**Hand-over after the visit to the provincial agriculture department**

Their machinery stations lend equipment to small orchards, where riding a tractor under the branches has hurt people. They want a remote-controlled tracked rotary tiller, so that the operator stands clear. The framework tender is for 300 machines a year.

- 32 hp diesel. Working width 1.2 m; it must till out its own track marks.
- 130 mm deep, on grassed alleys as well as loose soil, with shallower settings.
- For gates and branches: at most 1.5 m wide and 1.25 m high. For their trailers: at most 3.2 m long and 1,100 kg.
- Mean ground pressure at most 30 kPa.
- Tills at 0.8 km/h or slower, travels at 5 km/h or faster, and reverses.
- Holds itself on a 20 degree slope with the engine off, in gear or in neutral.
- A stop button, the transmitter's stop and a lost signal must each stop the engine and the drives and hold the machine. Restart only at the machine.
- The stations own implements with 22 mm hitch pins and 1 3/8 in six-spline shafts (ISO 500 type 1). Changing over must need hand tools only.
- Guards to ISO 4254-5.
- Mud, dust, rain, outdoor storage. Wear parts must be on the open market for ten years.

The lowest compliant bid wins, and the ceiling is 9,500 dollars a machine.

Our works is an ordinary farm-machinery shop: press brakes, presses, welding, lathes, machining centres, saws, lasers and a paint line. Within a day's drive we have forges, foundries for iron and aluminium, gear cutters, hardeners, plastics moulders and formers, spring makers, tube benders and electronics assemblers.

**Design reasoning**

## What soil, slope and trailer ask

The engine gives 23.5 kW at 2,200 rpm, which is 102 N m. The pieces sum to 986 kg. At the 1,100 kg limit and a grip of 0.8 each track slips at about 4.3 kN, or 594 N m at a sprocket of 137.5 mm pitch radius. On the level that slip caps every load in the track drive; the lower track on a side slope takes more, still to be worked out.

Ground pressure sets the track. At the 1,100 kg limit, tracks 180 mm wide on 909 mm of ground give 33 kPa. Tracks 230 mm wide give 26 kPa.

To keep the length well inside 3.2 m, the tiller hangs on short lift arms and not on a drawbar with wheels of its own. The mass limit favours box section: 40 x 60 x 4 rails save 39 kg over solid bar of that outline.

## Four choices that set the layout

| Choice | Taken | Rejected | Why |
|---|---|---|---|
| Track drive | Sliding gears, dogs and brakes | Hydraulic motor on each track | At 1,100 kg and 5 km/h it needs two 270 cm³ motors and 52 l/min at 14 MPa. The price ceiling decides against it |
| Rotor drive | Chain at the right end | The same chain in the middle | Its 57 mm case would leave an untilled strip in mid-bed |
| Engine | Cylinder lying flat | Cylinder upright | Upright, the rocker cover alone reaches 1,015 mm; flat, the whole roof is at 926 mm, and the mass lies lower on slopes |
| Parking brake | Behind the speed and direction gears | On the gearbox input | At the input, neutral would release the machine |

## From flywheel to blades

Four B-section belts (125 to 224 mm) turn the gearbox input at 1,228 rpm. By the handbook each carries about 3.4 kW, 14 in all, so larger pulleys or more belts must come before release. A sliding 36/44 pair and a 16/24 bevel pair give 670 rpm at the take-off. A telescopic shaft, a second 16/24 bevel pair and a 10/13 chain bring the rotor to 343 rpm. Before losses it has 102 x 6.41 = 654 N m.

Against a stone the electromagnetic clutch slips at 250 N m. That is 458 N m at the universal shaft, rated 460, and 893 N m at the rotor. The chain then pulls 893 / 0.0663 = 13.5 kN; a 20B chain breaks at about 95 kN. The shaft's margin is under 1%, so a shear bolt can be left out only once the clutch's highest slip torque is measured.

Eight discs, 138 mm apart, carry 32 L-shaped blades on a 200 mm radius. Their wings reach 114 mm to both sides, so neighbouring discs overlap. In first gear the machine advances 32 mm per rotor turn.

## One gearbox drives, reverses and steers

A three-gear cluster gives 0.65, 1.7 and 5.6 km/h. A sliding wheel meshes either with the counter shaft or with a reverse idler.

On each side a spring holds a pinion in the dogs of a centre gear. A 32/25 hydraulic cylinder (313 mm² x 14 MPa = 4.4 kN) pulls the pinion out and presses it against a wet plate brake. The brake should give 80 to 100 N m, still to be tested. Holding a track at full slip would take 594 x 17/52 = 194 N m, so on firm ground a braked track may creep and the turn widens, perhaps into a bystander. At 20 N m a disc, each brake needs eleven discs, not four, and a wider case.

The parking brake gives 46 N m. Through 63/17 and 52/17 that is 521 N m at the sprockets, or 3.8 kN. A slope of 20 degrees asks 3.7 kN at 1,100 kg. A margin of 3% is too thin: it must be a bulkier brake of 80 N m, which holds 3.8 x 80/46 = 6.6 kN. The small one already ends 7 mm from the left rail and outrigger, so these must be moved to make room for it and for the wider case.

Electric push rods of 500 N move the direction, take-off and throttle. The speed is set by a hand lever.

## Lifting, and holding a depth

A 50/25 cylinder pulls 1,473 mm² x 14 MPa = 20.6 kN. Its shortest lever, at the bottom, is 112 mm, so it gives 2.3 kN m. The 227 kg tiller with 20 kg of soil at about 0.7 m asks 1.7 kN m. The 85 mm stroke stops the lift at both ends, and a check valve holds it. A burst hose would drop it on whoever changes blades, so before that an M16 bolt on each side locks the raised arm to the hitch plate. At 75 mm from the pivot they carry 1.7 / 0.075 = 23 kN together; one alone would be sheared with 145 MPa, and hold: an 8.8 bolt yields at about 370. In work they rest in the arms.

At the lowest position the blades are 149 mm deep. Two skids with a row of holes set about 50, 100 or 150 mm. The chain case runs beside the tilled strip, so a wear-steel runner goes ahead of it and takes the ground.

## How the pieces are made at 300 a year

| Family | Material | Process and what it asks |
|---|---|---|
| Frame plates, guards, deck, tank, tiller housing | S235 | Laser, bent, welded; flat blanks with straight bends |
| Rails, hitch, arms, side plates, rotor | S355 | Sawn and laser-cut, welded; rotor flanges finished after welding |
| Gearbox halves, bevel box | Cast iron | Sand cast, then milled; the halves have walls of 7 and 9 mm and 1.5 degrees of draft. A welded case would need the same boring and stress relief as well |
| Gears | 16MnCr5 | Turned, hobbed (the cluster's two smaller rings shaped), case hardened; ends that slide into mesh are pointed |
| Shafts | 42CrMo4 | Bought quenched and tempered, turned, splines hobbed |
| Blades | 42CrMo4 | Laser, bent, hardened, ground |
| Rollers, hitch and cylinder pins, spacers | C45 | Turned |
| Console and bonnet | ASA, 3 mm | Thermoformed and routed; one-sided moulds suit 300 a year, so corners are blended |
| Exhaust pipe | Stainless 304 | Bent tube |

Bought: engine, clutch, parking brake, tracks, belts, chain, bevel gears, universal shaft, bearings, seals, hydraulics, push rods, radio receiver and instruments.

## A stop that needs nobody nearby

Stop button and key feed a master relay in series. Cranking sets the relay, and it holds itself only while the receiver sends its run signal. Losing any of these closes the fuel solenoid, opens the clutch and lets the spring brake on. One welded relay contact would defeat that, so a second, monitored relay must be added. Only the key starts the machine again.

The starter cable runs straight from the 70 Ah battery; the leads of alternator and starter relay are fused at 50 A, the relay board's at 30 A. The clutch and take-off cables cross the deck's front edge on the inlet side and run back under the deck, away from the exhaust. Hoses join tank, pump, valve block and the three cylinders; the lift hose has its last bend on the moving cylinder.

## Building it and keeping it running

1. Weld and paint the frame; fit rollers and idlers.
2. Mesh the gear train in a cradle, put it into the right case half and press on the right-hand bearings from outside; close the case, press on the left-hand ones, then fit the caps.
3. Lower the gearbox on the rails; add hitch, tracks, engine and belts.
4. Fit deck, tank, controls and cables.
5. Build the tiller aside and pin it on.
6. Fit the hood, fill, and test every stop.

The engine slides in slots to tension the main belts. Screws tension the tracks and the chain. Fuel and water caps turn through the roof, and the air cleaner's element lifts out through a hatch with two thumb screws. Four arm bolts, one cylinder pin and the universal shaft release the tiller.

## Check against the brief

| Target | Verdict |
|---|---|
| 32 hp diesel | Met, 23.5 kW |
| 1.2 m working width | Met, 1,202 mm over the blades. Wings of 97 mm would till only 1,168 mm. The runner's bolts end in threads in the side plate, as the longer wings would strike a nut inside it |
| Tills out its track marks | Met, 51 mm beyond each track |
| 130 mm deep | Missed on the first pass in hard sod: the runner carries the tiller at about 90 mm. In loose soil the lift allows 149 mm, with the runner 56 mm deep; to be tested. Blades 45 mm longer in radius, under a taller and longer housing, must bring those 90 mm to about 135, to be tested in sod; skid legs about 21 mm longer must keep the shallow settings |
| Width 1.5 m | Met, 1,345 mm from runner to grease nipple |
| Height 1.25 m | Met, 1,091 mm at the lever's knob |
| Length 3.2 m | Met, 2.87 m with the flap straight back |
| 1,100 kg | 900 kg budgeted, 986 kg summed over the pieces, without oil and the larger brakes and blades; to be weighed |
| 30 kPa | Met, 23 kPa at 986 kg |
| 0.8 and 5 km/h, reverse | Met, 0.65 and 5.6 km/h |
| Hold on 20 degrees | Not shown at 1,100 kg, in gear or in neutral, until the 80 N m brake is in: 3.8 kN against 3.7. The machine may first roll 47 mm in the play of the steering dogs, which the buyer must be asked about; to be tested |
| Stops and restart | Provided in part, as the second relay and a layshaft brake are still missing; to be tested. The rotor has no brake of its own and in neutral runs down freely, so the gear contacts let the clutch close only in gear, where the parking brake stops the rotor through the gearbox. A shift to neutral before the rotor stands would still free it, and so would drawing out the take-off, as the receiver does for reverse. The layshaft therefore needs a brake of its own, which isn't in the model yet |
| Station implements | Pins and splines match. Pin spacing and a lug for the lift cylinder's 25 mm pin are to be agreed, and 540 rpm needs the engine at about 1,770 rpm |
| Changeover with hand tools | Met, with spanners for the bolts, a hexagon key for the yoke's screw and pliers for the split pins |
| ISO 4254-5 | Shields, flap and guards fitted; to be tested |
| Mud, dust, rain | Shafts are sealed, except the gearbox input, which still needs a seal at the clutch; the control box still needs a lid gasket, and outdoor storage a cover against rain through the roof's slots; to be tested |
| Open-market wear parts | Standard bearings, seals, chain and B-section belts; ten years' supply is to be confirmed. Missed for blades, runner, skids, brake discs, track wheels, chain wheels and the chain's tensioner shoe, which are our own patterns: trade ones must replace them, or the buyer be asked |
| 9,500 dollars | Not costed; quotes must be summed before we bid. Served by the mechanical track drive, laser-cut weldments and the formed hood |

The model that follows still has the short blades, small brakes and four belts. I hold back its release for the brakes, the belts and the second relay; the blades must follow before we bid.

design.py (build123d, millimetres) builds the pieces and their assembly, and ends with product, the parts list, where each made piece names the folder of its shop programs. Part 1 of 6:

FILE: design.py
"""Remote-controlled tracked orchard carrier, 32 hp diesel, with a 1.2 m rotary tiller.

x is to the right, y forward from the sprocket axle, z up. A pair (y, z) places an axis that runs across the machine.
Round pieces are built about their own z axis; their steps are (diameter, z at which the step ends), outside and inside.
"""
import contextlib
import functools
import math

from build123d import *


def polar(centre, radius, angle):
    return centre[0] + radius * math.cos(math.radians(angle)), centre[1] + radius * math.sin(math.radians(angle))


def heading(a, b):
    return math.degrees(math.atan2(b[1] - a[1], b[0] - a[0]))


def beside(start, angle, along, left):
    return polar(polar(start, along, angle), left, angle + 90)


def meeting(a, from_a, b, from_b):
    """The point at these distances from a and b, on the right of the line from a to b."""
    apart = math.dist(a, b)
    return polar(a, from_a, heading(a, b) - math.degrees(math.acos((from_a ** 2 + apart ** 2 - from_b ** 2) / (2 * from_a * apart))))


# ---- Stock and standard parts
ORIGIN = (0, 0)
T1, T1_5, T2, T2_3, T3, T5, T6, T8, T10, T13, T16, T19 = 0.91, 1.52, 1.9, 2.28, 3.04, 4.76, 6.35, 7.94, 9.53, 12.7, 15.88, 19.05  # sheet and plate
LEAD_IN = 0.5
PITCH = {4: 0.7, 6: 1, 8: 1.25, 10: 1.5, 12: 1.75, 16: 2, 18: 1.5}
TAP_DRILL = {4: 3.3, 6: 5, 8: 6.8, 10: 8.5, 12: 10.2, 16: 14, 18: 16.5}
CLEAR = {4: 4.5, 6: 6.6, 8: 9, 10: 11, 12: 13.5, 16: 17.5}
HEXAGON = {6: (10, 4, 5.2), 8: (13, 5.3, 6.8), 10: (16, 6.4, 8.4), 12: (18, 7.5, 10.8), 14: (21, 8.8, 12.8), 16: (24, 10, 14.8)}  # flats, head, nut
WASHER = {12: (24, 13, 2.5), 16: (30, 17, 3)}  # outside, bore, thickness
B6205, B6208, B22208 = (25, 52, 15), (40, 80, 18), (40, 80, 23)  # bore, outside, width
NUP205_RIB_D, CAGE_SUNK = 43.8, 1  # inside the outer ring's ribs, the cage lies below the faces
B32007, B32008, B32208 = (35, 62, 18, 14), (40, 68, 19, 14.5), (40, 80, 24.75, 19)  # and the width of the cup
SEAT_25, SEAT_35, SEAT_40 = 25.01, 35.01, 40.01  # k6
PLATED_SEAT = 24.975  # 25 g6 once it is zinc plated
BORE_52, BORE_62, BORE_68, BORE_80 = 51.985, 61.975, 67.975, 79.975  # M7 in the wheels, N7 for taper cups and rotor; the gearbox's outer rings are a push fit
SMALL_SPLINE, LARGE_SPLINE = (1.25, 24), (1.5, 24)  # involute: module, teeth
SMALL_TIP, SMALL_BORE = 32.5, 27.5
LARGE_TIP, LARGE_BORE = 39, 33
RELIEF_FLAT, RELIEF_R = 4.2, 10  # where a wheel overhangs its bearing, the hob runs out in a wide fillet and not in a square neck
HUB_RECESS_D, HUB_RECESS_L = 41, 6  # a hub that lies against the bearing clears that fillet
GEAR_CIRCLIP, WHEEL_CIRCLIP = (1.5, 30.3, 1.6), (1.2, 23.9, 1.3)  # DIN 471, sizes 32 and 25: thickness, and the groove's diameter and width
SPLINE_PLAY, BACKLASH = 0.12, 0.2
END_THREAD, ROD_THREAD = 26, 18  # depth of the thread in a shaft's end and in a rod's
SMALL_WASHER_D, LARGE_WASHER_D, SHIM_T, BONDED_SEAL_T = 42, 52, 2, 1.5

# ---- Tracks
TRACK_X, TRACK_W, TRACK_PITCH, TRACK_LINKS = 435, 230, 72, 43
TRACK_IN, TRACK_OUT, TREAD = 12, 10, 18  # rubber inside and outside the cords, and the lugs
SPROCKET_TEETH = 12
SPROCKET_R = SPROCKET_TEETH * TRACK_PITCH / (2 * math.pi)
SPROCKET_TIP, SPROCKET_ROOT, SPROCKET_SEAT = 145, SPROCKET_R - TRACK_IN, 76
AXLE = (0, 285)
ROLLER_D, ROLLER_COUNT, FIRST_ROLLER_Y, LAST_ROLLER_BACK, IDLER_Z = 120, 4, 35, 125, 240
ROLLER_Z = TREAD + TRACK_OUT + TRACK_IN + ROLLER_D / 2
IDLER = (1069, IDLER_Z)  # where the 43 links are taut
ROLLERS = [(FIRST_ROLLER_Y + k * (IDLER[0] - LAST_ROLLER_BACK - FIRST_ROLLER_Y) / (ROLLER_COUNT - 1), ROLLER_Z) for k in range(ROLLER_COUNT)]
TRACK_WHEELS = [(AXLE, SPROCKET_R), (ROLLERS[0], ROLLER_D / 2 + TRACK_IN), (ROLLERS[-1], ROLLER_D / 2 + TRACK_IN), (IDLER, SPROCKET_R)]
PLATE_GAP, PLATE_PLAY = 140, 0.4  # between the two plates of a track frame
ROLLER_L, IDLER_L, WHEEL_SEAT, WHEEL_SEAL_IN = 132, 92, 25, 1
WHEEL_AXLE_L = PLATE_GAP - PLATE_PLAY
ROLLER_STEPS = [(ROLLER_D, 26), (62, ROLLER_L - 26), (ROLLER_D, ROLLER_L)], [(BORE_52, WHEEL_SEAT), (45, ROLLER_L - WHEEL_SEAT), (BORE_52, ROLLER_L)]
IDLER_SEAT = 80
IDLER_HUB_STEPS = [(88, (IDLER_L - T19) / 2), (IDLER_SEAT - 0.3, IDLER_L)], [(BORE_52, WHEEL_SEAT), (45, IDLER_L - WHEEL_SEAT), (BORE_52, IDLER_L)]
ROLLER_AXLE_STEPS, IDLER_AXLE_STEPS = [([(PLATED_SEAT, (WHEEL_AXLE_L - hub) / 2 + WHEEL_SEAT), (31, (WHEEL_AXLE_L + hub) / 2 - WHEEL_SEAT), (PLATED_SEAT, WHEEL_AXLE_L)], [])
                                       for hub in (ROLLER_L, IDLER_L)]
FORK_REACH, FORK_H, FORK_GAP, FORK_JAW, FORK_SOCKET = 140, 50, 106, 26, (17, 4)  # the fork clears hub and track plates by 7
IDLER_BACK, IDLER_FORWARD, TENSIONER_BACK = 40, 20, 215  # right back, the idler gives the track 74 of slack; its horns need 56

# ---- Frame
RAIL, RAIL_X, RAIL_Z, RAIL_REAR, RAIL_FRONT = (40, 60, 4), 230, 210, -105, 1372  # a box section is width, height, wall
MEMBER, MEMBER_Y, OUTRIGGER_Y, FRONT_MEMBER_Y, FRONT_MEMBER_L = (80, 40, 4), (600, 850), 230, 1332, 636
BEAM, BEAM_REAR, BEAM_FRONT, BEAM_Z = (PLATE_GAP, 60, 3), 180, 700, 260
RAIL_TOP = RAIL_Z + RAIL[1] / 2
MEMBER_TOP = RAIL_TOP + MEMBER[1]
PLATE_X = TRACK_X - PLATE_GAP / 2 - T6  # where the cross members meet the inner track plate
OUTRIGGER_L = PLATE_X - RAIL_X + RAIL[0] / 2
POST_X, POST_W, POST_TOP, POST_Y = 300, 40, 695, (OUTRIGGER_Y, *MEMBER_Y, FRONT_MEMBER_Y - 12)
GUARD_BOLT_Z, DECK_BOLT_Z, HOOD_BOLT_Z, HOOD_BOLT_X, HOOD_SPACER_L = (318, 500), 575, 678, 325.5, 22
HITCH_X, HITCH_BOLT_Y = RAIL_X + RAIL[0] / 2, (-80, 95, 160)
BRIDGE, BRIDGE_AT = (60, 60, 5), (200, 565)
U_BOLT_R, U_BOLT_LEG = 51, 125
SLEEVE_D, SLEEVE_WALL, SLEEVE_HOLE = 21.3, 3.6, 21.5  # welded through a box section wherever a bolt clamps it, and dressed flush

# ---- Engine and belts
ENGINE_X, CRANK, ENGINE_BED = 35, (1130, 470), RAIL_TOP + T10
ENGINE_FEET, FOOT_H = [(ENGINE_X + dx, y) for dx in (-100, 100) for y in (955, 1210)], 22
ENGINE_BACK, TAKE_UP, JACK_SCREW, JACK_L = 25, 40, (15, 935, 315), 130  # the engine slides back to take its belts, and a screw pushes it forward
FLYWHEEL_X, FLYWHEEL_D, FLYWHEEL_W = -169, 410, 70
BELT_W, BELT_H, BELT_TOP, BELT_ANGLE, GROOVE_PITCH, GROOVE_EDGE, GROOVE_DEPTH = 17, 11, 4.2, 38, 19, 12.5, 15  # ISO 4183 section B
DRIVE_PULLEY_D, CLUTCH_PULLEY_D, SMALL_PULLEY_D = 125, 224, 112
PULLEY_WEB, PULLEY_POCKET, PULLEY_PILOT, PULLEY_BOLT_R = 15, 88, 36, 30
BELT_LAND = 5  # between the two single grooves and the main four, so that the main belts clear the pump's pulley
GROOVE_X = [FLYWHEEL_X - GROOVE_EDGE - k * GROOVE_PITCH - BELT_LAND * (k > 1) for k in range(6)]
ALTERNATOR, PUMP, ACCESSORY_X, ACCESSORY_BOLT = (800, 560), (800, 385), -160, 72
ACCESSORY_BACK, ACCESSORY_FORWARD, ACCESSORY_FRONT, GUSSET = 10, 30, 882, (78, 225)
BATTERY, BATTERY_AT, BATTERY_LEDGE, BATTERY_BOLT = (173, 240, 205), (208, 725), 19, 152
POLE, TERMINAL_L, TERMINAL_HALF, TERMINAL_H = (55, 90), 50, 18, 26
THROTTLE_PIN, THROTTLE_STROKE, THROTTLE_OUT = (215, 1235, 560), 30, 40
ROD_CLOSED, ROD_EYE = 165, 20  # electric push rod: pin to pin, and its eyes
EXHAUST_AT, EXHAUST_D, EXHAUST_WALL, EXHAUST_Z = (-115, 660), 45, 2, 835
EXHAUST_RISE, EXHAUST_R, EXHAUST_BEND, EXHAUST_TAIL = 88, 90, 52, 58
EXHAUST_SOCKET_D, LAGGING_D, LAGGING_FROM, LAGGING_BEND = 61, 55, 36, 15
SILENCER_AT, SILENCER_D, SILENCER_Z, JACKET_T = (EXHAUST_AT[0], 678), 104, 630, 8
CONDENSER_X, CONDENSER_Y, FUEL_CAP_Y, FILLER_CAP_D, FILLER_CAP_Z, CAP_GRIP = ENGINE_X - 130, 890, 1170, 70, (890, 912), (60, 10, 16)
FUEL_CAP_RISE, FAN_D, FAN_Z = 14, 200, 776
SCOOP, SCOOP_Z, SCOOP_FLANGE, SCOOP_TOP, SCOOP_KNEE = (170, 230), (670, 882), 24, 930, 78  # its top follows the roof
SCOOP_X, SCOOP_GAP, SCOOP_SLOTS, SCOOP_BAR, SCOOP_RIM = CONDENSER_X - SCOOP[0], 8, 8, 3, 5
SCOOP_BOLTS = [(CONDENSER_Y + s * (SCOOP[1] / 2 + 14), z) for s in (-1, 1) for z in (700, 855)]
INLET_AT, INLET_D, INLET_Z, CLEANER_AT, CLEANER_D, CLEANER_Z = (ENGINE_X + 45, 690), 44, 740, (ENGINE_X + 45, 598), 120, (740, 895)

# ---- Gearbox
MODULE, FACE, HUB_L, SHIFT, TAKE_OFF_SHIFT, STEER_STROKE = 3, 16, 14, 34, 18, 7
POINT_D, POINT_DEPTH = 11, 3.3  # a cone in each gap points the tooth ends that slide into mesh
FIRST, SECOND, THIRD, TAKE_OFF = (17, 63), (33, 47), (56, 24), (36, 44)  # teeth of driver and follower
SHUTTLE_TEETH, REVERSE, REDUCTION, FINAL = 56, (17, 24), (17, 63), (17, 52)
BEVEL_MODULE, BEVEL_TEETH, BEVEL_FACE, BEVEL_HUB = 5, (16, 24), 22, 34
CENTRES = MODULE * sum(FIRST) / 2
STEER = polar(AXLE, MODULE * sum(FINAL) / 2, 8)
SHUTTLE = polar(STEER, CENTRES, 0)
COUNTER = polar(SHUTTLE, CENTRES, 0)
LAYSHAFT = (372, 490)
INPUT = meeting(COUNTER, CENTRES, LAYSHAFT, CENTRES)
REVERSE_AT = meeting(SHUTTLE, CENTRES, COUNTER, MODULE * sum(REVERSE) / 2)
SHIFT_RAIL_D, SHIFT_RAIL_BORE, FORK_SPAN, STEER_FORK_SPAN, STEER_ROD_D = 16, 16.1, 100, 72, 25
RAIL_SEAL_D, RAIL_SEAL_W, STEER_RAM_D, STEER_RAM_STROKE = 24, 4, 32, 10
SPEED_RAIL, SHUTTLE_RAIL, TAKE_OFF_RAIL = polar(INPUT, FORK_SPAN, 45), polar(SHUTTLE, FORK_SPAN, 65), polar(LAYSHAFT, FORK_SPAN, 15)
SPEED_RAIL_X, SHUTTLE_RAIL_X, TAKE_OFF_RAIL_X = (-135, 208), (-190, 136), (-153, 136)
STEER_ROD, STEER_BOLT = polar(STEER, STEER_FORK_SPAN, 90), 32
DETENT_X, DETENT_ANGLE, PLUNGER_L, DIMPLE_D, DIMPLE_PILOT = -55, 15, 23, 5, 3  # so far in that no dimple reaches the seal
SPLIT_X, CASE_X, BOSS_X, BEARING_X = 34, 134, 108, 112  # joint face, outer faces, bosses and bearings
CASE_WALL, CASE_SIDE, CASE_RIM, CASE_FLANGE, CASE_BOLT_OUT, SPOT_D, DRAFT = 7, 9, 25, 13, 16.5, 15, 1.5
CASE_ROOM = [(AXLE, 89), (COUNTER, 106), (INPUT, 95), (SPEED_RAIL, 24), (TAKE_OFF_RAIL, 24), (LAYSHAFT, 82), ((260, 442), -30), (STEER, 106)]
CAP_BOLT_R, SQUARE_BOLT, SQUARE_FLANGE, CASE_THREAD = 35, 44, 112, 15
BRAKE_PIN_R, BRAKE_PIN_ANGLE, BRAKE_X, BRAKE_DISCS, BRAKE_DISC_D, BRAKE_DISC_T, BRAKE_PLATE_T, BRAKE_PLAY = 51, 50, 75, 4, 88, 2.6, T1_5, 0.8
BRAKE_PIN_D, BRAKE_PIN_SHANK, BRAKE_PIN_HEAD = 10, 12, 3
BRAKE_PACK = T5 + BRAKE_DISCS * BRAKE_DISC_T + (BRAKE_DISCS - 1) * BRAKE_PLATE_T
BRAKE_PIN_STEPS = [(20, BRAKE_PIN_HEAD), (BRAKE_PIN_SHANK, BRAKE_PIN_HEAD + BRAKE_PLAY + BRAKE_PACK), (BRAKE_PIN_D - 0.04, 60)], []
ANVIL_X = BRAKE_X + BRAKE_PACK
ANVIL_STEPS = [(118, 107 - ANVIL_X), (51.9, BEARING_X - ANVIL_X)], [(54, 103.5 - ANVIL_X), (45, BEARING_X - ANVIL_X)]
SPRING_SEAT_L = 4
SPRING_SEAT_STEPS = [(38, 2.5), (32, SPRING_SEAT_L)], [(28.05, SPRING_SEAT_L)]  # its nose touches the bearing's inner ring only
CAP_SPIGOT = 6.8
CAP_STEPS = [(51.9, CAP_SPIGOT), (88, CAP_SPIGOT + 8)], [(44, 4)]
PARKING_D, PARKING_L, PARKING_BOLT_R, PARKING_FLANGE_T, COUNTERBORE = 150, 50, 66, 14, (15, 8.6)
BRAKE_FLANGE_STEPS = [(51.9, CAP_SPIGOT), (PARKING_D, CAP_SPIGOT + PARKING_FLANGE_T)], [(40, CAP_SPIGOT + 7), (33, CAP_SPIGOT + PARKING_FLANGE_T)]
CLUSTER_X, CLUSTER_PITCH, GROOVE_D, GROOVE_W = 9, 38, 42, 10  # in second gear
THIRD_X, TAKE_OFF_X, CENTRE_FACE, PINION_FACE = CLUSTER_X + CLUSTER_PITCH - SHIFT, -104, 20, 20
DOG_D, DOG_H, DOG_ANGLE, STEER_BORE, STEER_GROOVE_D = 43, 5.5, 30, 30, 36  # narrow dogs in wide gaps drop in on the move
FINAL_X, FINAL_FACE, OUTER_BEARING_X, AXLE_TUBE_D = 41, 26, 372, 90
GEARBOX_SHAFT_L, INPUT_NOSE, KEY, KEY_Z = 2 * (BEARING_X + 15), 160, (8, 7, 50), 30  # DIN 6885 key
BRAKE_NOSE, BRAKE_KEY_L, BRAKE_KEY_Z = 52, 25, 15
GEARBOX_SHAFT_STEPS = [(SEAT_25, 15), (SMALL_TIP, GEARBOX_SHAFT_L - 15), (SEAT_25, GEARBOX_SHAFT_L)], []
INPUT_SHAFT_STEPS, SHUTTLE_SHAFT_STEPS = [([(24.96, nose), *[(d, z + nose) for d, z in GEARBOX_SHAFT_STEPS[0]]], []) for nose in (INPUT_NOSE, BRAKE_NOSE)]
FIRST_X, SECOND_X = CLUSTER_X - 2 * SHIFT, CLUSTER_X + 2 * CLUSTER_PITCH
GEAR_ROWS = {  # each face of a fixed gear that a circlip holds, and the side on which the circlip lies
    "counter shaft": [(FIRST_X, -1), (FIRST_X + FACE + HUB_L, 1), (THIRD_X - HUB_L, -1), (SECOND_X + FACE, 1)],
    "input shaft": [(TAKE_OFF_X, -1), (TAKE_OFF_X + FACE + HUB_L, 1)], "shuttle shaft": [(-PINION_FACE / 2 - HUB_L, -1), (PINION_FACE / 2, 1)],
    "layshaft": [(BEARING_X - BEVEL_HUB, -1)]}
SPRING_GUIDE_D, SPRING_GUIDE_END = 27.9, 57  # the steering shaft is thinner inside its springs
STEERING_SHAFT_STEPS = [(SEAT_25, 15), (SPRING_GUIDE_D, SPRING_GUIDE_END), (STEER_BORE - 0.07, 117), (STEER_BORE + 0.05, 137), (STEER_BORE - 0.07, GEARBOX_SHAFT_L - SPRING_GUIDE_END),
                        (SPRING_GUIDE_D, GEARBOX_SHAFT_L - 15), (SEAT_25, GEARBOX_SHAFT_L)], []
AXLE_STEPS = [(LARGE_TIP, 53), (SEAT_40, 83), (48, 329), (SEAT_40, 359), (LARGE_TIP, 406)], []
AXLE_TUBE_STEPS = [(79.9, 8), (AXLE_TUBE_D, 278)], [(70, 246), (80, 278)]
SPROCKET_HUB_STEPS = [(55, 16), (88, 45 - T19 / 2), (SPROCKET_SEAT - 0.3, 61)], [(HUB_RECESS_D, HUB_RECESS_L), (LARGE_BORE, 61)]
REVERSE_POSTS, REVERSE_HUB, POST_SEAT_D, POST_SEAT_X = [(278, 222), (228, 222)], 2.5, 30, BOSS_X + 2  # the posts stand on spot faces
BRACKET_X = THIRD_X + SHIFT + FACE + REVERSE_HUB + 0.5
REVERSE_PIN_STEPS = [(36, 5), (27.93, 21.6 + REVERSE_HUB), (20.06, 37 + REVERSE_HUB)], []
REVERSE_POST_STEPS = [(22, POST_SEAT_X - BRACKET_X - T16)], [(10.5, POST_SEAT_X - BRACKET_X - T16)]
SHUTTLE_ROD, SHUTTLE_PIN_X, SHUTTLE_OUT, LINK_W = (220, 462), -22, 42, 30
TAKE_OFF_ROD, TAKE_OFF_PIN_X, TAKE_OFF_OUT = (556, 546), -288, 16

# ---- Bevel drives and universal shaft
PINION_FRONT, WHEEL_FRONT, SPACER_L = 44, 32, 12  # from the apex
HUB_CHAMFER, PINION_CHAMFER = (2, 1), (7, 7)  # across and along a hub's end
TILLER_MODULE, TILLER_FACE, TILLER_PINION_FRONT, TILLER_WHEEL_FRONT, LARGE_SPACER_L = 6, 28, 52, 38, 13  # the tiller's pair carries 1.5 times the gearbox's torque
QUILL_L, QUILL_D, QUILL_PIN, SPIGOT_D, SPIGOT_L, FLANGE_D, FLANGE_T, FLANGE_BOLT_R = 72, 78, 30, 78, 8, 126, 12, 52
QUILL_LIP = 10  # it holds the inner seal
TAKE_OFF_QUILL_STEPS = [(QUILL_D, QUILL_LIP + QUILL_L)], [(BORE_62, QUILL_LIP + 18), (54, QUILL_LIP + 42), (BORE_62, QUILL_LIP + QUILL_L)]
NOSE_BORE, NOSE_FLANGE_D, NOSE_BOLT_R, NOSE_L, SEAL_ROOM, FILLER_AT = 108, 152, 66, 74, 12, 45  # the pinion passes through the bore
INPUT_QUILL_STEPS = ([(NOSE_BORE - 0.05, SPIGOT_L), (NOSE_FLANGE_D, SPIGOT_L + FLANGE_T), (94, NOSE_L)],
                     [(BORE_80, B32208[2]), (70, NOSE_L - SEAL_ROOM - B32208[2]), (BORE_80, NOSE_L)])
STUB_D, STUB_TOOTH, STUB_FLOOR, STUB_SLOT, STUB_L, STUB_FREE = 34.9, 8.6, 12.1, 6.35, 57, 65  # ISO 500 type 1: six splines
STUB_GROOVE_D, STUB_GROOVE_W, STUB_GROOVE_AT = 29.4, 9, 38  # ISO 500 locking groove, square for the yoke's screw
STUB_STEPS = [(STUB_D, STUB_FREE - STUB_GROOVE_AT - STUB_GROOVE_W / 2), (STUB_GROOVE_D, STUB_FREE - STUB_GROOVE_AT + STUB_GROOVE_W / 2), (STUB_D, STUB_FREE)]
STUB_OUT = STUB_FREE + 2  # from its quill
BEVEL_SHAFT_STEPS, PINION_SHAFT_STEPS = [([*steps, *[(d, steps[-1][1] + z) for d, z in STUB_STEPS]], [])
                                         for steps in ([(SMALL_TIP, 34), (SEAT_35, 104), (45, 118)], [(LARGE_TIP, 33), (SEAT_40, 107), (50, 121)])]
SMALL_SPACER_STEPS = [(45, SPACER_L)], [(32.7, SPACER_L)]  # the quill's inner seal runs on it
QUILL_Y = LAYSHAFT[0] - WHEEL_FRONT - BEVEL_HUB - SPACER_L
YOKE_GAP, SLIDE_L, SLIDE_D, SLIDE_SQUARE, CROSS_RANGE = 36, 217, 52, 30, (-30, 30)
CROSS_D, CROSS_L, EAR_R, EAR_GAP, YOKE_D = 27, 74.6, 20, 56, 80  # series 4 cross
SHIELD_L, BELL_D, BELL_Z, CONE_D, CONE_Z = 209, 108, (-15, 45), 128, (52, 204)  # the shields overlap the cone and the master shield
MASTER_X, MASTER_Y, MASTER_Z, MASTER_CHEEK = (SPLIT_X - 74, SPLIT_X + 74), 80, (444, 572), (228, 478)
BOX_LEFT, BOX_REAR, BOX_FLOOR, BOX_TOP, BOX_WALL, BOX_SIDE, BOX_STOCK, BOX_DRAFT = -74, -98, -88, 80, 8, 18, 2, 1.2  # from the apex
BOX_RIGHT, BOX_FRONT = [front + BEVEL_HUB + LARGE_SPACER_L + SPIGOT_L for front in (TILLER_WHEEL_FRONT, TILLER_PINION_FRONT)]
DRAIN_SEAT_D, DRAIN_SEAT_Z = 32, BOX_FLOOR - 2  # a faced pad for the drain plug's seal
LID_BOLTS = [(x, y) for x in (BOX_LEFT + 9, BOX_RIGHT - 9) for y in (BOX_REAR + 11, BOX_FRONT - 11)]

# ---- Tiller
TUBE, TUBE_D, TUBE_WALL, INSIDE_X = (-490, 520), 70, 5, 611
SIDE_X = INSIDE_X + T10
TUBE_FLANGE_HUB, TUBE_SEAL_D = 28, 52
TUBE_FLANGE_STEPS = ([(SPIGOT_D - 0.05, SPIGOT_L), (FLANGE_D, SPIGOT_L + FLANGE_T), (SPIGOT_D, 27), (TUBE_D, SPIGOT_L + TUBE_FLANGE_HUB), (59.5, 44)],
                     [(BORE_68, B32008[2]), (60, 23), (TUBE_SEAL_D, 44)])  # spigot, face and seats are finished after welding
LEFT_TUBE_L = INSIDE_X + SPLIT_X + BOX_LEFT - 2 * TUBE_FLANGE_HUB
RIGHT_TUBE_L = INSIDE_X - SPLIT_X - BOX_RIGHT - 2 * TUBE_FLANGE_HUB
CHAIN_PITCH, CHAIN_ROLLER, CHAIN_INSIDE, CHAIN_W, CHAIN_H = 31.75, 19.05, 19.56, 36.5, 26.4  # ISO 606 20B-1
CHAIN_LINKS, CHAIN_TEETH, CHAIN_CENTRES, CHAIN_ANGLE = 40, (10, 13), 450.7, 225
CHAIN_HUB_X, CHAIN_WHEEL_L, CHAIN_TOOTH_W = INSIDE_X + SPIGOT_L + LARGE_SPACER_L, 26, 18.5
CHAIN_X = CHAIN_HUB_X + CHAIN_WHEEL_L - CHAIN_TOOTH_W / 2
CROSS_SHAFT_L = CHAIN_HUB_X + CHAIN_WHEEL_L - SPLIT_X - TILLER_WHEEL_FRONT - 2 * SHIM_T
CROSS_SHAFT_STEPS = [(LARGE_TIP, 33), (SEAT_40, 80), (42, 524), (SEAT_40, 557), (LARGE_TIP, CROSS_SHAFT_L)], []
ROTOR = polar(TUBE, CHAIN_CENTRES, CHAIN_ANGLE)
CHAIN_CASE_W, CHAIN_BOLT_OUT, CHAIN_BOLTS, GASKET_T, GASKET_SET = 48, 17, 12, 1.5, 1.25
CHAIN_ROOM = [(TUBE, 71), (ROTOR, 86), (beside(TUBE, CHAIN_ANGLE, 170, 35), 66)]  # it bulges round the tensioner
CHAIN_PLUGS = [polar(ROTOR, 66, 250), polar(ROTOR, 70, 10), polar(TUBE, 70, CHAIN_ANGLE)]  # drain, level and filler
SLIPPER, SLIPPER_R, SLIPPER_GAP, SLIPPER_ARM, SLIPPER_TAIL = beside(TUBE, CHAIN_ANGLE, 260, 194.7), 150, 7, 100, 76  # the centre of its face where the chain is taut
SLIPPER_SCREW_AT, SLIPPER_SCREW_L, SLIPPER_BORE = 84, 90, 20
SLIPPER_X = CHAIN_X - T16 / 2
TENSIONER_POST_STEPS = [(28, SLIPPER_X - SIDE_X), (SLIPPER_BORE - 0.2, SLIPPER_X - SIDE_X + T16 + 0.4)], [(CLEAR[10], SLIPPER_X - SIDE_X + T16 + 0.4)]
TENSIONER_BOSS_STEPS = [(19.7, T5), (28, 18)], [(TAP_DRILL[12], 18)]
SKID_AT, SKID_WAY, SKID_PITCH, SKID_L, SKID_LEG_W, SKID_W, SKID_SOLE = (-422, 405), 261, 27, 320, 55, 90, (100, 70, 65)  # its holes give depths of 50, 100 and 150
SKID_BOLTS = [polar(SKID_AT, k * SKID_PITCH, SKID_WAY) for k in (0, 2)]
SIDE_OUTLINE = [(-390, 330, 25), (-394, 597, 45), (-560, 597, 40), (-590, 486, 20), (-960, 410, 200), (-1088, 250, 20), (-1030, 160, 40), (-747, 108, 60)]  # its front carries the skid
RUNNER_KNEE, RUNNER_W, RUNNER_LUG_W, RUNNER_LUG_H = (-767, 91), 88, 40, 18  # it ploughs the way for the chain case and its drain plug
RUNNER_HEEL, RUNNER_NOSE = (190, 169), (215, 32)  # length and way from the knee
ROTOR_TUBE_D, ROTOR_WALL, ROTOR_END_X, ROTOR_FLANGE_D, ROTOR_BOLT_R, ROTOR_BOLTS = 76, 6, 552, 136, 53, 6
ROTOR_FLANGE_T, ROTOR_SPIGOT_D, ROTOR_SPIGOT_L = 13, 84, 5
ROTOR_FLANGE_X = ROTOR_END_X - T1 - ROTOR_FLANGE_T
DISC_D, DISCS, DISC_PITCH, DISC_TWIST = 205, 8, 138, 22.5
BLADE_W, BLADE_REACH, BLADE_BEND, BLADE_AXIS, BLADE_HOLES = 60, 114, 20, (65, 189), [(-6, 207), (-6, 150)]  # the edge sweeps a radius of 200
BLADE_ROOT_W, BLADE_HOLE, BLADE_BOLT_L = 50, 14.5, 35  # the root stays 8 from the tube, clear of the disc's welds
BLADE_LAND, BLADE_BEVEL, BLADE_EDGE_FROM = 0.8, 25, 32
STUB_FLANGE_T = 12
STUB_SHOULDER = [(ROTOR_SPIGOT_D - 0.05, ROTOR_SPIGOT_L), (ROTOR_FLANGE_D, ROTOR_SPIGOT_L + STUB_FLANGE_T), (50, 49)]
IDLE_STUB_STEPS, DRIVE_STUB_STEPS = ([*STUB_SHOULDER, (SEAT_40, 66)], []), ([*STUB_SHOULDER, (SEAT_40, 83), (LARGE_TIP, 110)], [])
ROTOR_HOUSING_X, ROTOR_BEARING_X, ROTOR_PILOT_D, ROTOR_HOUSING_BOLT_R = 570, 596, 96, 60
ROTOR_HOUSING_STEPS = [(96, 25), (144, INSIDE_X - ROTOR_HOUSING_X), (ROTOR_PILOT_D - 0.3, 49)], [(72, 10), (68, 26), (BORE_80, 49)]
ROTOR_CAP_STEPS = [(144, 5), (84, 15)], [(70, 11)]
LARGE_SPACER_STEPS = [(49, LARGE_SPACER_L)], [(39.5, LARGE_SPACER_L)]
WRAP_GUARD = (133, 4, 27)  # diameter, wall, length
HOUSING_FRONT, HOUSING_SLOPE, HOUSING_TOP, HOUSING_R, HOUSING_TURN, HOUSING_BACK, HOUSING_NOTCH = (-544, 482), 11.5, 333, 200, 48, 102, 60
TOP_WAY, BACK_WAY = 180 + HOUSING_SLOPE, 180 + HOUSING_SLOPE + HOUSING_TURN
CREST_AXIS = beside(HOUSING_FRONT, TOP_WAY, HOUSING_TOP, HOUSING_R + T3)
CREST_END = polar(CREST_AXIS, HOUSING_R + T3, BACK_WAY - 90)
CREST_BOLTS = [(polar(CREST_AXIS, HOUSING_R + T3, TOP_WAY - 90 + turn), TOP_WAY - 90 + turn) for turn in (14, 36)]
HOUSING_BOLTS = [*[(polar(HOUSING_FRONT, 35 + 68 * k, TOP_WAY), TOP_WAY - 90) for k in range(5)], *CREST_BOLTS, (polar(CREST_END, 40, BACK_WAY), BACK_WAY - 90)]
HOUSING_HALF, LEDGE_W = INSIDE_X - 0.5, 32
HOUSING_BOLT_X = INSIDE_X - LEDGE_W / 2
RATING_PLATE, RATING_PLATE_AT, RIVET_X = (104, 60), polar(HOUSING_FRONT, 130, TOP_WAY), 45
HINGE_ROD_D, KNUCKLE_BORE, FIXED_KNUCKLE_D, FLAP_KNUCKLE_D, KNUCKLE_L, KNUCKLE_PITCH = 12, 13, 22, 20, 240, 242
HINGE = beside(CREST_END, BACK_WAY, 95, -FIXED_KNUCKLE_D / 2)
HINGE_PIN_X, SPLIT_PIN_D = SIDE_X + WASHER[12][2] + 2.2, 4
FLAP_HALF, FLAP_L, FLAP_WAY, LIP_WAY, LIP_L = 608, 295, 207, 260, 48
ROD_X, ROD_D, ROD_L, FLAP_RANGE = 435, 12.7, 345, (-22, 38)  # at 37 the flap's edge lies on the ground at full depth
TRUNNION, TRUNNION_L, TRUNNION_BORE, SHOULDER_L = 30, 50, 13, 8
UPPER_LUG_H, LOWER_LUG_H, UPPER_LUG_AT, LOWER_LUG_AT = 88, 26, 4, 218
UPPER_TRUNNION = beside(CREST_END, BACK_WAY, UPPER_LUG_AT, -UPPER_LUG_H)
LOWER_TRUNNION = beside(HINGE, FLAP_WAY, LOWER_LUG_AT, -LOWER_LUG_H - T3 / 2)
ROD_STOP = round(math.dist(UPPER_TRUNNION, beside(HINGE, FLAP_WAY - FLAP_RANGE[0], LOWER_LUG_AT, -LOWER_LUG_H - T3 / 2)) + TRUNNION + SPLIT_PIN_D / 2, 1)
ROD_HOLES = (ROD_STOP - 16, ROD_STOP)  # the pin sets how low the flap hangs
FLAP_SPRING = dict(wire=3, outer=22, active_coils=38, free_length=285, fitted_length=round(math.dist(UPPER_TRUNNION, LOWER_TRUNNION) - TRUNNION, 2))
STEERING_SPRING = dict(wire=3.5, outer=35.7, active_coils=4, free_length=56, fitted_length=36)

# ---- Lift
LIFT_PIVOT, LIFT_RANGE, ARM_X = (0, 420), (-11, 24), HITCH_X + T10 + 1
ARM_BOLTS = [polar(TUBE, 62, 48), polar(TUBE, 68, -52)]
ARM_LOCKS = [polar(LIFT_PIVOT, r, 168) for r in (75, 200)]  # a lock bolt holds the raised arm by the first, and rests in the second
LOCK_HOLE = polar(LIFT_PIVOT, 75, 168 - LIFT_RANGE[1] + 0.5)  # in the hitch plate; the bolt's play lets it in at full lift
LUG_R, LUG_SCREW_WAY, LUG_SCREW_L = 48, 160, 25  # a screw with a lock nut sets each arm lug on its tube before it is welded
HITCH_PIN_D, CYLINDER_PIN_D, BOSS_L, BUSH_D = 22, 25, 20, 25  # ISO 730 category 1 hitch pins
HITCH_PIN_STEPS, HITCH_PIN_HOLE = ([(32, 6), (HITCH_PIN_D - 0.1, 66)], []), 55.6
CYLINDER_PIN_STEPS, CYLINDER_PIN_HOLE = ([(34, 6), (CYLINDER_PIN_D - 0.1, 68)], []), 59.2
PIVOT_BOSS_STEPS = [(48, BOSS_L)], [(HITCH_PIN_D + 0.2, BOSS_L)]
CYLINDER_X, CYLINDER_FOOT, CYLINDER_EYE, CYLINDER_GAP = -111, (130, 540), (-345, 580), 31
CYLINDER_CLOSED, CYLINDER_STROKE, CYLINDER_ROD_D = 415, 85, 25  # the two ends of the stroke are the stops of the lift

# ---- Hood. Rows: z, half width, rear y, front y, rear and front corner radius
HOOD_ROWS = [(480, 341, 70, 1472, 62, 110), (570, 334, 76, 1465, 62, 110), (660, 327, 83, 1456, 62, 110), (740, 319, 90, 1440, 64, 112), (800, 304, 100, 1416, 72, 114),
             (850, 280, 116, 1380, 80, 112), (888, 248, 140, 1334, 80, 104), (913, 208, 190, 1280, 68, 88), (926, 160, 262, 1220, 48, 66)]
HOOD_WALL, REAR_BOW, FRONT_BOW, SEAM_Y, SEAM_GAP, CONSOLE_Z, BONNET_Z = 3, 36, 40, 720, 6, 610, 510
ARCH_OUTLINE, HOOD_HOLE = [(470, 481), (470, 600), (690, 652, 120), (1090, 652, 120), (1270, 481)], 12
PANEL_FOOT, PANEL_LEAN, CREASE_R = (85, 717), 35, 14
WALL_SCATTER = 0.25  # a formed wall comes out this much thicker on each side; what clamps it is drawn at that limit
PANEL = Plane((0, *PANEL_FOOT), x_dir=(1, 0, 0), z_dir=(0, *polar(ORIGIN, 1, 180 - PANEL_LEAN)))
PLATE_SIZE, PLATE_V, WINDOW_SIZE, PLATE_SCREWS, PLATE_HOLE = (274, 184), 127, (224, 174), (252, 162), 7.5
POCKET_U, POCKET_V, POCKET_SIZE, POCKET_DEPTH, RELIEF_TAPER, BLEND_R = 198, 124, (82, 130), 5, 60, 10
PLINTH_SIZE, PLINTH_BOW, PLINTH_H = (300, 204), (14, 5), 3.5  # the raised field round the instruments bows out below and above
GAUGES, STOP_BUTTON, KEY_SWITCH = [(-76, 172), (76, 172)], (0, 166), (86, 57)
SWITCHES = [(u, 98) for u in (-84, -28, 28, 84)]
GAUGE_HOLE, SWITCH_HOLE, REAR_HOLE = 52.5, 22.5, 23.5
REAR_LAMP, HOUR_METER, LAMP_BUTTON, REAR_VENTS = (-10, 666), (44, 662), (142, 686), [(-88, 680), (88, 680), (-112, 640), (112, 640)]  # x, z
BREAKER, REAR_GRIP = REAR_VENTS[1], HOOD_WALL + 2 * WALL_SCATTER + 0.15
EXHAUST_HOLE, LEVER_SLOT = 84, (58, 20)
ROOF_SLOTS = [(x, y + TAKE_UP / 2) for x, y in (EXHAUST_AT, (ENGINE_X, CONDENSER_Y), (ENGINE_X, FUEL_CAP_Y))]  # pipe and caps move with the engine
VENT_SIZE, VENT_DEPTH, VENTS = (116, 20), 24, [(150, CONDENSER_Y + 32 * k) for k in range(-3, 5)]  # over the condenser's inlet
OUTLET_AT, OUTLET_DEPTH = (CONDENSER_X - SCOOP[0] / 2, CONDENSER_Y + TAKE_UP / 2), 74
OUTLET_SIZE = (SCOOP[0] + 2 * SCOOP_GAP, SCOOP[1] + 2 * SCOOP_GAP + TAKE_UP, 12)
HATCH_AT, HATCH_SIZE, HATCH_HOLE, RIVET_NUT_D = (CLEANER_AT[0], CLEANER_AT[1] + TAKE_UP / 2), (156, 190, 14), 130, 9
HATCH_SCREWS, RIVET_NUT_HEAD, FILLER_HOLE = [(-62, 78), (62, -78)], 0.6, 44
GRILLE_D, GRILLE = 25, [(x, z) for x in range(-140, 141, 35) for z in (570, 605, 640, 675)]
LEVER_PIVOT_Z, LEVER_LINK_Z, LEVER_DOWN, LEVER_UP, LEVER_GATE = 870, 583, 300, 165, 60

# ---- Deck, tank and controls
DECK_Z, DECK_REAR, DECK_FRONT, DECK_SKIRT, DECK_RIB = 604, 210, 618, 44, (576, 28)
GUARD_REAR, GUARD_FRONT, GUARD_CORNER, GUARD_LOW, GUARD_TOP, GUARD_LIP, GUARD_LIP_TOP, GUARD_NOSE = 295, 1396, 52, 295, 662, 70, 555, 210
TANK, TANK_AT, TANK_BOLTS = (180, 280, 160), (-180, 400), (172, 316)
TANK_PORT = (60, 35)  # off centre, which keeps the suction hose away from the silencer
FILLER, NECK_D, NECK_WALL, NECK_L = (60, 105), 30, 3, 142  # in a stiff corner; the neck brings the plug up to the roof
NECK_AT = (TANK_AT[0] + FILLER[0], TANK_AT[1] + FILLER[1])
TANK_BOSS_STEPS = [(23.7, T2), (32, 16)], [(TAP_DRILL[18], 16)]
VALVE_X, VALVE_BOLT, VALVE_BLOCK = 180, 30, (110, 48, 70)
CONTROL_BOX, CONTROL_AT, BOARD, BOARD_HOLES, STAND_OFF = (150, 340, 80), (195, 405), (104, 290), [(x, y) for x in (-46, 46) for y in (-139, 0, 139)], 20
BOARD_T, BOX_SKIN, GLAND_Y, GLAND_Z = 3.2, 3, [25 * (k - 4.5) for k in range(11)], 34
BOARD_FEET = [(CONTROL_AT[0] + x, CONTROL_AT[1] + y) for x, y in BOARD_HOLES]
RECEIVER_AT, RECEIVER_BOLT = (-15, 262), 52
SENSOR_AT, SENSOR_D, SENSOR_L, SENSOR_GAP, SPEED_LINK_W, LINK_WINDOW = (54, SPEED_RAIL[0]), 12, 45, 2, 44, (24, 26, 4)
SENSOR_Z = LEVER_LINK_Z + T6 / 2 + SENSOR_GAP


# ======== Shapes that many pieces share

def corners(outside, inside=()):
    """The half section (radius, z) of a stepped round piece, with a lead-in on every outer corner."""
    def stairs(steps):
        return [(d / 2, z) for (d, end), start in zip(steps, [0, *[z for _, z in steps]]) for z in (start, end)]
    length = outside[-1][1]
    floor = inside[-1][1] if inside else 0
    sharp = stairs(outside) + ([(0, length), (0, floor)] if floor < length else []) + stairs(inside)[::-1]
    points = []
    for a, b, c in zip(sharp[-1:] + sharp, sharp, sharp[1:] + sharp[:1]):
        before, after = Vector(b) - Vector(a), Vector(c) - Vector(b)
        if b[0] and before.cross(after).Z > 0 and min(before.length, after.length) > 2 * LEAD_IN:
            points += [(p.X, p.Y) for p in (Vector(b) - before.normalized() * LEAD_IN, Vector(b) + after.normalized() * LEAD_IN)]
        else:
            points.append(b)
    return points


def half_section(points):
    with BuildSketch(Plane.XZ) as section:
        Polygon(*points, align=None)
    return section.sketch


def turned(steps):
    with BuildPart() as blank:
        revolve(half_section(corners(*steps)), Axis.Z)
    return blank.part


def spans(wheels):
    """(centre, radius, angle on, angle off) of a band that runs anticlockwise round wheels; it passes behind one of negative radius."""
    off = [heading(a, b) - math.degrees(math.acos((ra - rb) / math.dist(a, b))) for (a, ra), (b, rb) in zip(wheels, wheels[1:] + wheels[:1])]
    return [(c, r, on, on + (to - on) % math.copysign(360, r)) for (c, r), on, to in zip(wheels, off[-1:] + off, off)]


def band_length(wheels):
    arcs = spans(wheels)
    return sum(math.radians(off - on) * r + math.dist(polar(c, r, off), polar(n[0], n[1], off)) for (c, r, on, off), n in zip(arcs, arcs[1:] + arcs[:1]))


def stations(wheels, count):
    """Evenly spaced places along a band, each with its x axis pointing outward."""
    arcs, step, at, places = spans(wheels), band_length(wheels) / count, 0, []
    for (c, r, on, off), (next_c, next_r, _, _) in zip(arcs, arcs[1:] + arcs[:1]):
        wrap, run = math.radians(off - on) * r, math.dist(polar(c, r, off), polar(next_c, next_r, off))
        while at < wrap + run - 1e-6:
            angle = on + math.degrees(min(at, wrap) / r)
            places.append(Location(beside(c, angle, r, max(at - wrap, 0)), angle))
            at += step
        at -= wrap + run
    return places


class Band(BaseSketchObject):
    """All that lies inside a band round these wheels, grown all round."""

    def __init__(self, wheels, grow=0.0, mode=Mode.ADD):
        arcs = [[polar(c, r + grow, a) for a in (on, (on + off) / 2, off)] for c, r, on, off in spans(wheels)]
        with BuildSketch() as band:
            with BuildLine():
                for arc, following in zip(arcs, arcs[1:] + arcs[:1]):
                    ThreePointArc(*arc)
                    Line(arc[2], following[0])
            make_face()
        super().__init__(band.sketch, mode=mode)


class Outline(BaseSketchObject):
    """A polygon whose corners are (x, y) or (x, y, radius)."""

    def __init__(self, points, mode=Mode.ADD):
        if sum(a[0] * b[1] - a[1] * b[0] for a, b in zip(points, points[1:] + points[:1])) < 0:
            points = points[::-1]
        with BuildSketch() as outline:
            Polygon(*[p[:2] for p in points], align=None)
            for x, y, radius in (p for p in points if len(p) == 3):
                fillet(outline.vertices().sort_by_distance((x, y, 0))[0], radius)
        super().__init__(outline.sketch, mode=mode)


class Strip(Outline):
    """The section of bent sheet: one face follows the points, and the metal lies to their left."""

    def __init__(self, points, thickness, radius, mode=Mode.ADD):
        ways = [heading(a, b) for a, b in zip(points, points[1:])]
        near, far = [points[0]], [polar(points[0], thickness, ways[0] + 90)]
        for corner, before, after in zip(points[1:], ways, ways[1:]):
            turn = (after - before + 180) % 360 - 180
            near.append((*corner, radius + thickness * (turn > 0)))
            far.append((*polar(corner, thickness / math.cos(math.radians(turn / 2)), before + turn / 2 + 90), radius + thickness * (turn < 0)))
        super().__init__([*near, points[-1], polar(points[-1], thickness, ways[-1] + 90), *far[::-1]], mode)


def flank(module, teeth, backlash, low, high, count):
    """(radius, half the tooth's angle) up a 20 degree involute flank."""
    pitch_r, pressure = module * teeth / 2, math.radians(20)
    base_r = pitch_r * math.cos(pressure)
    start = max(low, base_r)
    radii = [low] * (low < base_r) + [start + (high - start) * k / (count - 1) for k in range(count)]
    rolls = [math.acos(min(1, base_r / r)) for r in radii]
    return [(r, math.degrees((math.pi * module / 2 - backlash) / 2 / pitch_r + math.tan(pressure) - pressure - math.tan(a) + a)) for r, a in zip(radii, rolls)]


class ToothGaps(BaseSketchObject):
    """What the hob takes from a blank; a tooth stands on +x."""

    def __init__(self, module, teeth, backlash, mode=Mode.ADD):
        side = flank(module, teeth, backlash, module * (teeth / 2 - 1.25), module * (teeth / 2 + 1.03), 3)
        with BuildSketch() as gap:
            with BuildLine():
                flanks = [polar(ORIGIN, r, a) for r, a in side], [polar(ORIGIN, r, 360 / teeth - a) for r, a in side]
                for points in flanks:
                    ThreePointArc(*points[-3:])
                    if len(points) > 3:
                        Line(*points[:2])
                Line(flanks[0][0], flanks[1][0])
                Polyline(flanks[0][-1], polar(ORIGIN, side[-1][0] + module, 180 / teeth), flanks[1][-1])
            make_face()
        super().__init__(Sketch([gap.face().rotate(Axis.Z, 360 * k / teeth) for k in range(teeth)]), mode=mode)


def toothed(side, teeth, turn=0.0):
    return [polar(ORIGIN, r, turn + 360 * k / teeth + way * a) for k in range(teeth) for way in (-1, 1) for r, a in side[::-way]]


def spline_bore(module, teeth, turn=0.0):
    """The corners of the broached hole that takes a splined shaft."""
    return toothed(flank(module, teeth, -SPLINE_PLAY, module * (teeth / 2 - 1) + 0.1, module * (teeth / 2 + 1) + 0.1, 3), teeth, turn)


class TappedHole(BasePartObject):
    """A blind tapped hole along -z, with the rest of its drilled hole and the drill's point."""

    def __init__(self, size, depth, mode=Mode.SUBTRACT):
        core, floor = TAP_DRILL[size] / 2, depth + 3 * PITCH[size]
        with BuildPart() as hole:
            revolve(half_section([(0, 0), (0, -floor - 0.6 * core), (core, -floor), (core, -depth), (size / 2, -depth), (size / 2, 0)]), Axis.Z)
        super().__init__(hole.part, mode=mode)


class Rod(BasePartObject):
    """A cylinder from one point to another."""

    def __init__(self, diameter, start, end, mode=Mode.ADD):
        way = Vector(end) - Vector(start)
        super().__init__(Solid.make_cylinder(diameter / 2, way.length, Plane(start, z_dir=way)), mode=mode)


class Block(BasePartObject):
    """A box between limits along x, y and z, with rounded edges if a radius is given."""

    def __init__(self, x, y, z, radius=0.0, mode=Mode.ADD):
        box = Solid.make_box(x[1] - x[0], y[1] - y[0], z[1] - z[0], Plane((x[0], y[0], z[0])))
        super().__init__(box.fillet(radius, box.edges()) if radius else box, mode=mode)


def ring(outside, inside, length):
    with BuildPart() as piece:
        with BuildSketch():
            Circle(outside / 2)
            Circle(inside / 2, mode=Mode.SUBTRACT)
        extrude(amount=length)
    return piece.part


def box_tube(section, length):
    width, height, wall = section
    with BuildPart() as tube:
        with BuildSketch():
            RectangleRounded(width, height, 2 * wall)
            RectangleRounded(width - 2 * wall, height - 2 * wall, wall, mode=Mode.SUBTRACT)
        extrude(amount=length)
    return tube.part


def circle_of(centre, radius, count, start=0.0):
    return [polar(centre, radius, start + 360 * k / count) for k in range(count)]


def grid_of(centre, size):
    return [(centre[0] + i * size[0] / 2, centre[1] + j * size[1] / 2) for i in (1, -1) for j in (1, -1)]


def square_of(centre):
    return grid_of(centre, (2 * SQUARE_BOLT, 2 * SQUARE_BOLT))

def splined_lengths(steps):
    """(module, teeth, from, to) of each splined step of a shaft."""
    kinds = {SMALL_TIP: SMALL_SPLINE, LARGE_TIP: LARGE_SPLINE}
    return [(*kinds[d], start, end) for (d, end), start in zip(steps[0], [0, *[z for _, z in steps[0]]]) if d in kinds]


def reliefs(steps):
    """(floor radius, z at the teeth, way from them) wherever splines end against a bearing seat."""
    seats = [z for (d, end), start in zip(steps[0], [0, *[z for _, z in steps[0]]]) if d in (SEAT_35, SEAT_40) for z in (start, end)]
    return [(module * (teeth / 2 - 1.35), z, way) for module, teeth, *ends in splined_lengths(steps) for z, way in zip(ends, (-1, 1)) if z in seats]


def shaft(steps, start_thread=0, end_thread=0, grooves=()):
    """Bar of 42CrMo4 is bought quenched and tempered."""
    with BuildPart() as piece:
        add(turned(steps))
        for floor, z, way in reliefs(steps):
            far = z + way * (RELIEF_FLAT + RELIEF_R)
            with BuildSketch(Plane.XZ):
                Outline([(floor, z), (floor, far, RELIEF_R), (2 * floor, far), (2 * floor, z)])
            revolve(axis=Axis.Z, mode=Mode.SUBTRACT)
        for z, diameter, width in grooves:
            with Locations((0, 0, z)):
                add(ring(2 * diameter, diameter, width), mode=Mode.SUBTRACT)
        for module, teeth, start, end in splined_lengths(steps):
            with BuildSketch(Plane.XY.offset(start)):
                ToothGaps(module, teeth, SPLINE_PLAY)
            extrude(amount=end - start, mode=Mode.SUBTRACT)
        for size, face in ((start_thread, Plane.YX), (end_thread, Plane.XY.offset(steps[0][-1][1]))):
            if size:
                with Locations(face):
                    TappedHole(size, END_THREAD)
    return piece.part


# ======== Frame and undercarriage

def make_rail():
    with BuildPart() as rail:
        add(box_tube(RAIL, RAIL_FRONT - RAIL_REAR))
        with Locations(*[Plane((0, 0, y - RAIL_REAR), z_dir=(0, 1, 0)) for y in (-U_BOLT_R, U_BOLT_R)], *[Plane((0, 0, y - RAIL_REAR), z_dir=(1, 0, 0)) for y in HITCH_BOLT_Y]):
            Hole(SLEEVE_HOLE / 2)
    return rail.part


def make_short_sleeve():
    return ring(SLEEVE_D, SLEEVE_D - 2 * SLEEVE_WALL, RAIL[0])


def make_long_sleeve():
    return ring(SLEEVE_D, SLEEVE_D - 2 * SLEEVE_WALL, RAIL[1])


def make_cross_member():
    return box_tube(MEMBER, 2 * PLATE_X)


def make_outrigger():
    return box_tube(MEMBER, OUTRIGGER_L)


def make_front_member():
    return box_tube(MEMBER, FRONT_MEMBER_L)


def make_track_beam():
    return box_tube(BEAM, BEAM_FRONT - BEAM_REAR)


def make_track_plate():
    rear, nose, low, top = ROLLERS[0][0] - 40, IDLER[0] + 55, ROLLER_Z - 30, MEMBER_TOP + 10
    with BuildPart() as plate:
        with BuildSketch():
            Outline([(rear, low, 20), (ROLLERS[-1][0] + 30, low, 30), (nose, IDLER_Z - 30, 30), (nose, top, 40), (BEAM_REAR - 10, top, 20), (rear, ROLLER_Z + 30, 20)])
            with Locations(*ROLLERS):
                Circle(CLEAR[12] / 2, mode=Mode.SUBTRACT)
            with Locations((IDLER[0] + (IDLER_FORWARD - IDLER_BACK) / 2, IDLER_Z)):
                SlotCenterToCenter(IDLER_BACK + IDLER_FORWARD, CLEAR[12], mode=Mode.SUBTRACT)
            with Locations(*[((a[0] + b[0]) / 2 + 20, 160) for a, b in zip(ROLLERS, ROLLERS[1:])]):  # mud falls out here
                SlotOverall(210, 85, mode=Mode.SUBTRACT)
        extrude(amount=T6)
    return plate.part


def make_tensioner_plate():
    with BuildPart() as plate:
        with BuildSketch():
            Rectangle(PLATE_GAP, 70)
        extrude(amount=T16)
        Hole(16 / 2)
    return plate.part


def make_engine_plate():
    with BuildPart() as plate:
        with BuildSketch():
            with Locations((0, 1092)):
                RectangleRounded(2 * RAIL_X + 10, 376, 10)
            with Locations((ENGINE_X, 1080), (-150, 1080)):  # under the drain plug and the flywheel
                RectangleRounded(100, 220, 25, mode=Mode.SUBTRACT)
            with Locations(*[(x, y + (TAKE_UP - ENGINE_BACK) / 2) for x, y in ENGINE_FEET]):
                SlotCenterToCenter(ENGINE_BACK + TAKE_UP, CLEAR[16], rotation=90, mode=Mode.SUBTRACT)
        extrude(amount=T10)
    return plate.part


POST_HOLES = [(0, z - MEMBER_TOP) for z in (*GUARD_BOLT_Z, DECK_BOLT_Z, HOOD_BOLT_Z)]


def make_hood_post():
    with BuildPart() as post:
        with BuildSketch():
            Outline([(-POST_W / 2, 0), (POST_W / 2, 0), (POST_W / 2, POST_TOP - MEMBER_TOP, 12), (-POST_W / 2, POST_TOP - MEMBER_TOP, 12)])
        extrude(amount=T8)
        with Locations(*POST_HOLES):
            Hole(8 / 2)
    return post.part


ACCESSORY_BOLTS = [(y, z + dz) for y, z in (ALTERNATOR, PUMP) for dz in (-ACCESSORY_BOLT, ACCESSORY_BOLT)]


def make_accessory_plate():
    with BuildPart() as plate:
        with BuildSketch():
            Outline([(815, MEMBER_TOP), (ACCESSORY_FRONT, MEMBER_TOP), (ACCESSORY_FRONT, 650, 20), (768, 650, 10), (768, 295, 10)])
            with Locations(*[(y + ACCESSORY_FORWARD - 50, z) for y, z in (ALTERNATOR, PUMP)]):
                SlotCenterToCenter(100, 34, mode=Mode.SUBTRACT)
            with Locations(*[(y + (ACCESSORY_FORWARD - ACCESSORY_BACK) / 2, z) for y, z in ACCESSORY_BOLTS]):  # slots to tension the two belts
                SlotCenterToCenter(ACCESSORY_BACK + ACCESSORY_FORWARD, CLEAR[8], mode=Mode.SUBTRACT)
        extrude(amount=T6)
    return plate.part


def make_accessory_gusset():
    with BuildPart() as gusset:
        with BuildSketch():
            Outline([ORIGIN, (GUSSET[0], 0), (GUSSET[0], 10), (12, GUSSET[1]), (0, GUSSET[1])])
        extrude(amount=T10)
    return gusset.part


STAY_BOLTS = square_of(INPUT)[:2]


def make_gearbox_stay():
    (y, high), (_, low) = STAY_BOLTS
    foot = MEMBER_Y[0] - MEMBER[0] / 2
    with BuildPart() as stay:
        with BuildSketch():
            Outline([(foot, RAIL_TOP + 4), (foot, MEMBER_TOP + 20, 10), (y + 20, high + 16, 12), (y - 16, high + 16, 12), (y - 16, low - 20, 12)])
            with Locations(INPUT):
                Circle(47, mode=Mode.SUBTRACT)
            with Locations(*STAY_BOLTS):
                Circle(12 / 2, mode=Mode.SUBTRACT)
        extrude(amount=T10)
    return stay.part


def make_battery_tray():
    with BuildPart() as tray:
        with BuildSketch():
            RectangleRounded(BATTERY[0] - 10, 2 * BATTERY_BOLT + 26, 10)
            RectangleRounded(BATTERY[0] - 60, BATTERY[1] - 40, 15, mode=Mode.SUBTRACT)
        extrude(amount=T8)
        with Locations((0, -BATTERY_BOLT), (0, BATTERY_BOLT)):
            Hole(8 / 2)
    return tray.part


def make_battery_clamp():
    with BuildPart() as clamp:
        with BuildSketch(Plane.YZ):
            Strip([(-31, BATTERY_LEDGE), (-19, BATTERY_LEDGE), (-19, 0), (13, 0)], T2_3, T2)
        extrude(amount=40, both=True)
        Hole(CLEAR[8] / 2)
    return clamp.part


def make_roller():
    return turned(ROLLER_STEPS)


def circlip_x(hub):
    """How far the outer faces of a wheel's bearings lie from its middle."""
    return hub / 2 - WHEEL_SEAT + B6205[2]


def axle_grooves(hub):
    return [(WHEEL_AXLE_L / 2 + side * circlip_x(hub) - WHEEL_CIRCLIP[2] * (side < 0), *WHEEL_CIRCLIP[1:]) for side in (-1, 1)]


def make_roller_axle():
    return shaft(ROLLER_AXLE_STEPS, 12, 12, axle_grooves(ROLLER_L))


def make_idler_axle():
    return shaft(IDLER_AXLE_STEPS, 12, 12, axle_grooves(IDLER_L))


def make_idler_hub():
    return turned(IDLER_HUB_STEPS)


def make_idler_wheel():
    with BuildPart() as wheel:
        with BuildSketch():
            Circle(SPROCKET_ROOT)
            Circle(IDLER_SEAT / 2, mode=Mode.SUBTRACT)
            with PolarLocations(82, 6):
                Circle(25, mode=Mode.SUBTRACT)
        extrude(amount=T19)
    return wheel.part


def make_idler_fork_leg():
    """Its open jaw pushes on the idler's axle."""
    with BuildPart() as leg:
        with BuildSketch():
            Outline([(-FORK_REACH, -FORK_H / 2), (15, -FORK_H / 2, 6), (15, FORK_H / 2, 6), (-FORK_REACH, FORK_H / 2)])
            with Locations((FORK_JAW, 0)):
                SlotCenterToCenter(2 * FORK_JAW, FORK_JAW, mode=Mode.SUBTRACT)
        extrude(amount=T10)
    return leg.part


def make_idler_fork_web():
    """The tension screw's tip sits in its socket."""
    with BuildPart() as web:
        with BuildSketch():
            Rectangle(FORK_GAP + 2 * T10, FORK_H)
        extrude(amount=T16)
        with Locations((0, 0, T16)):
            Hole(FORK_SOCKET[0] / 2, FORK_SOCKET[1])
    return web.part


def make_sprocket():
    with BuildPart() as sprocket:
        with BuildSketch():
            Circle(SPROCKET_ROOT)
            with PolarLocations(0, SPROCKET_TEETH):
                Outline([(SPROCKET_ROOT - 4, -19), (SPROCKET_TIP, -9, 5), (SPROCKET_TIP, 9, 5), (SPROCKET_ROOT - 4, 19)])
            Circle(SPROCKET_SEAT / 2, mode=Mode.SUBTRACT)
            with PolarLocations(82, 6):
                Circle(24, mode=Mode.SUBTRACT)
        extrude(amount=T19)
    return sprocket.part
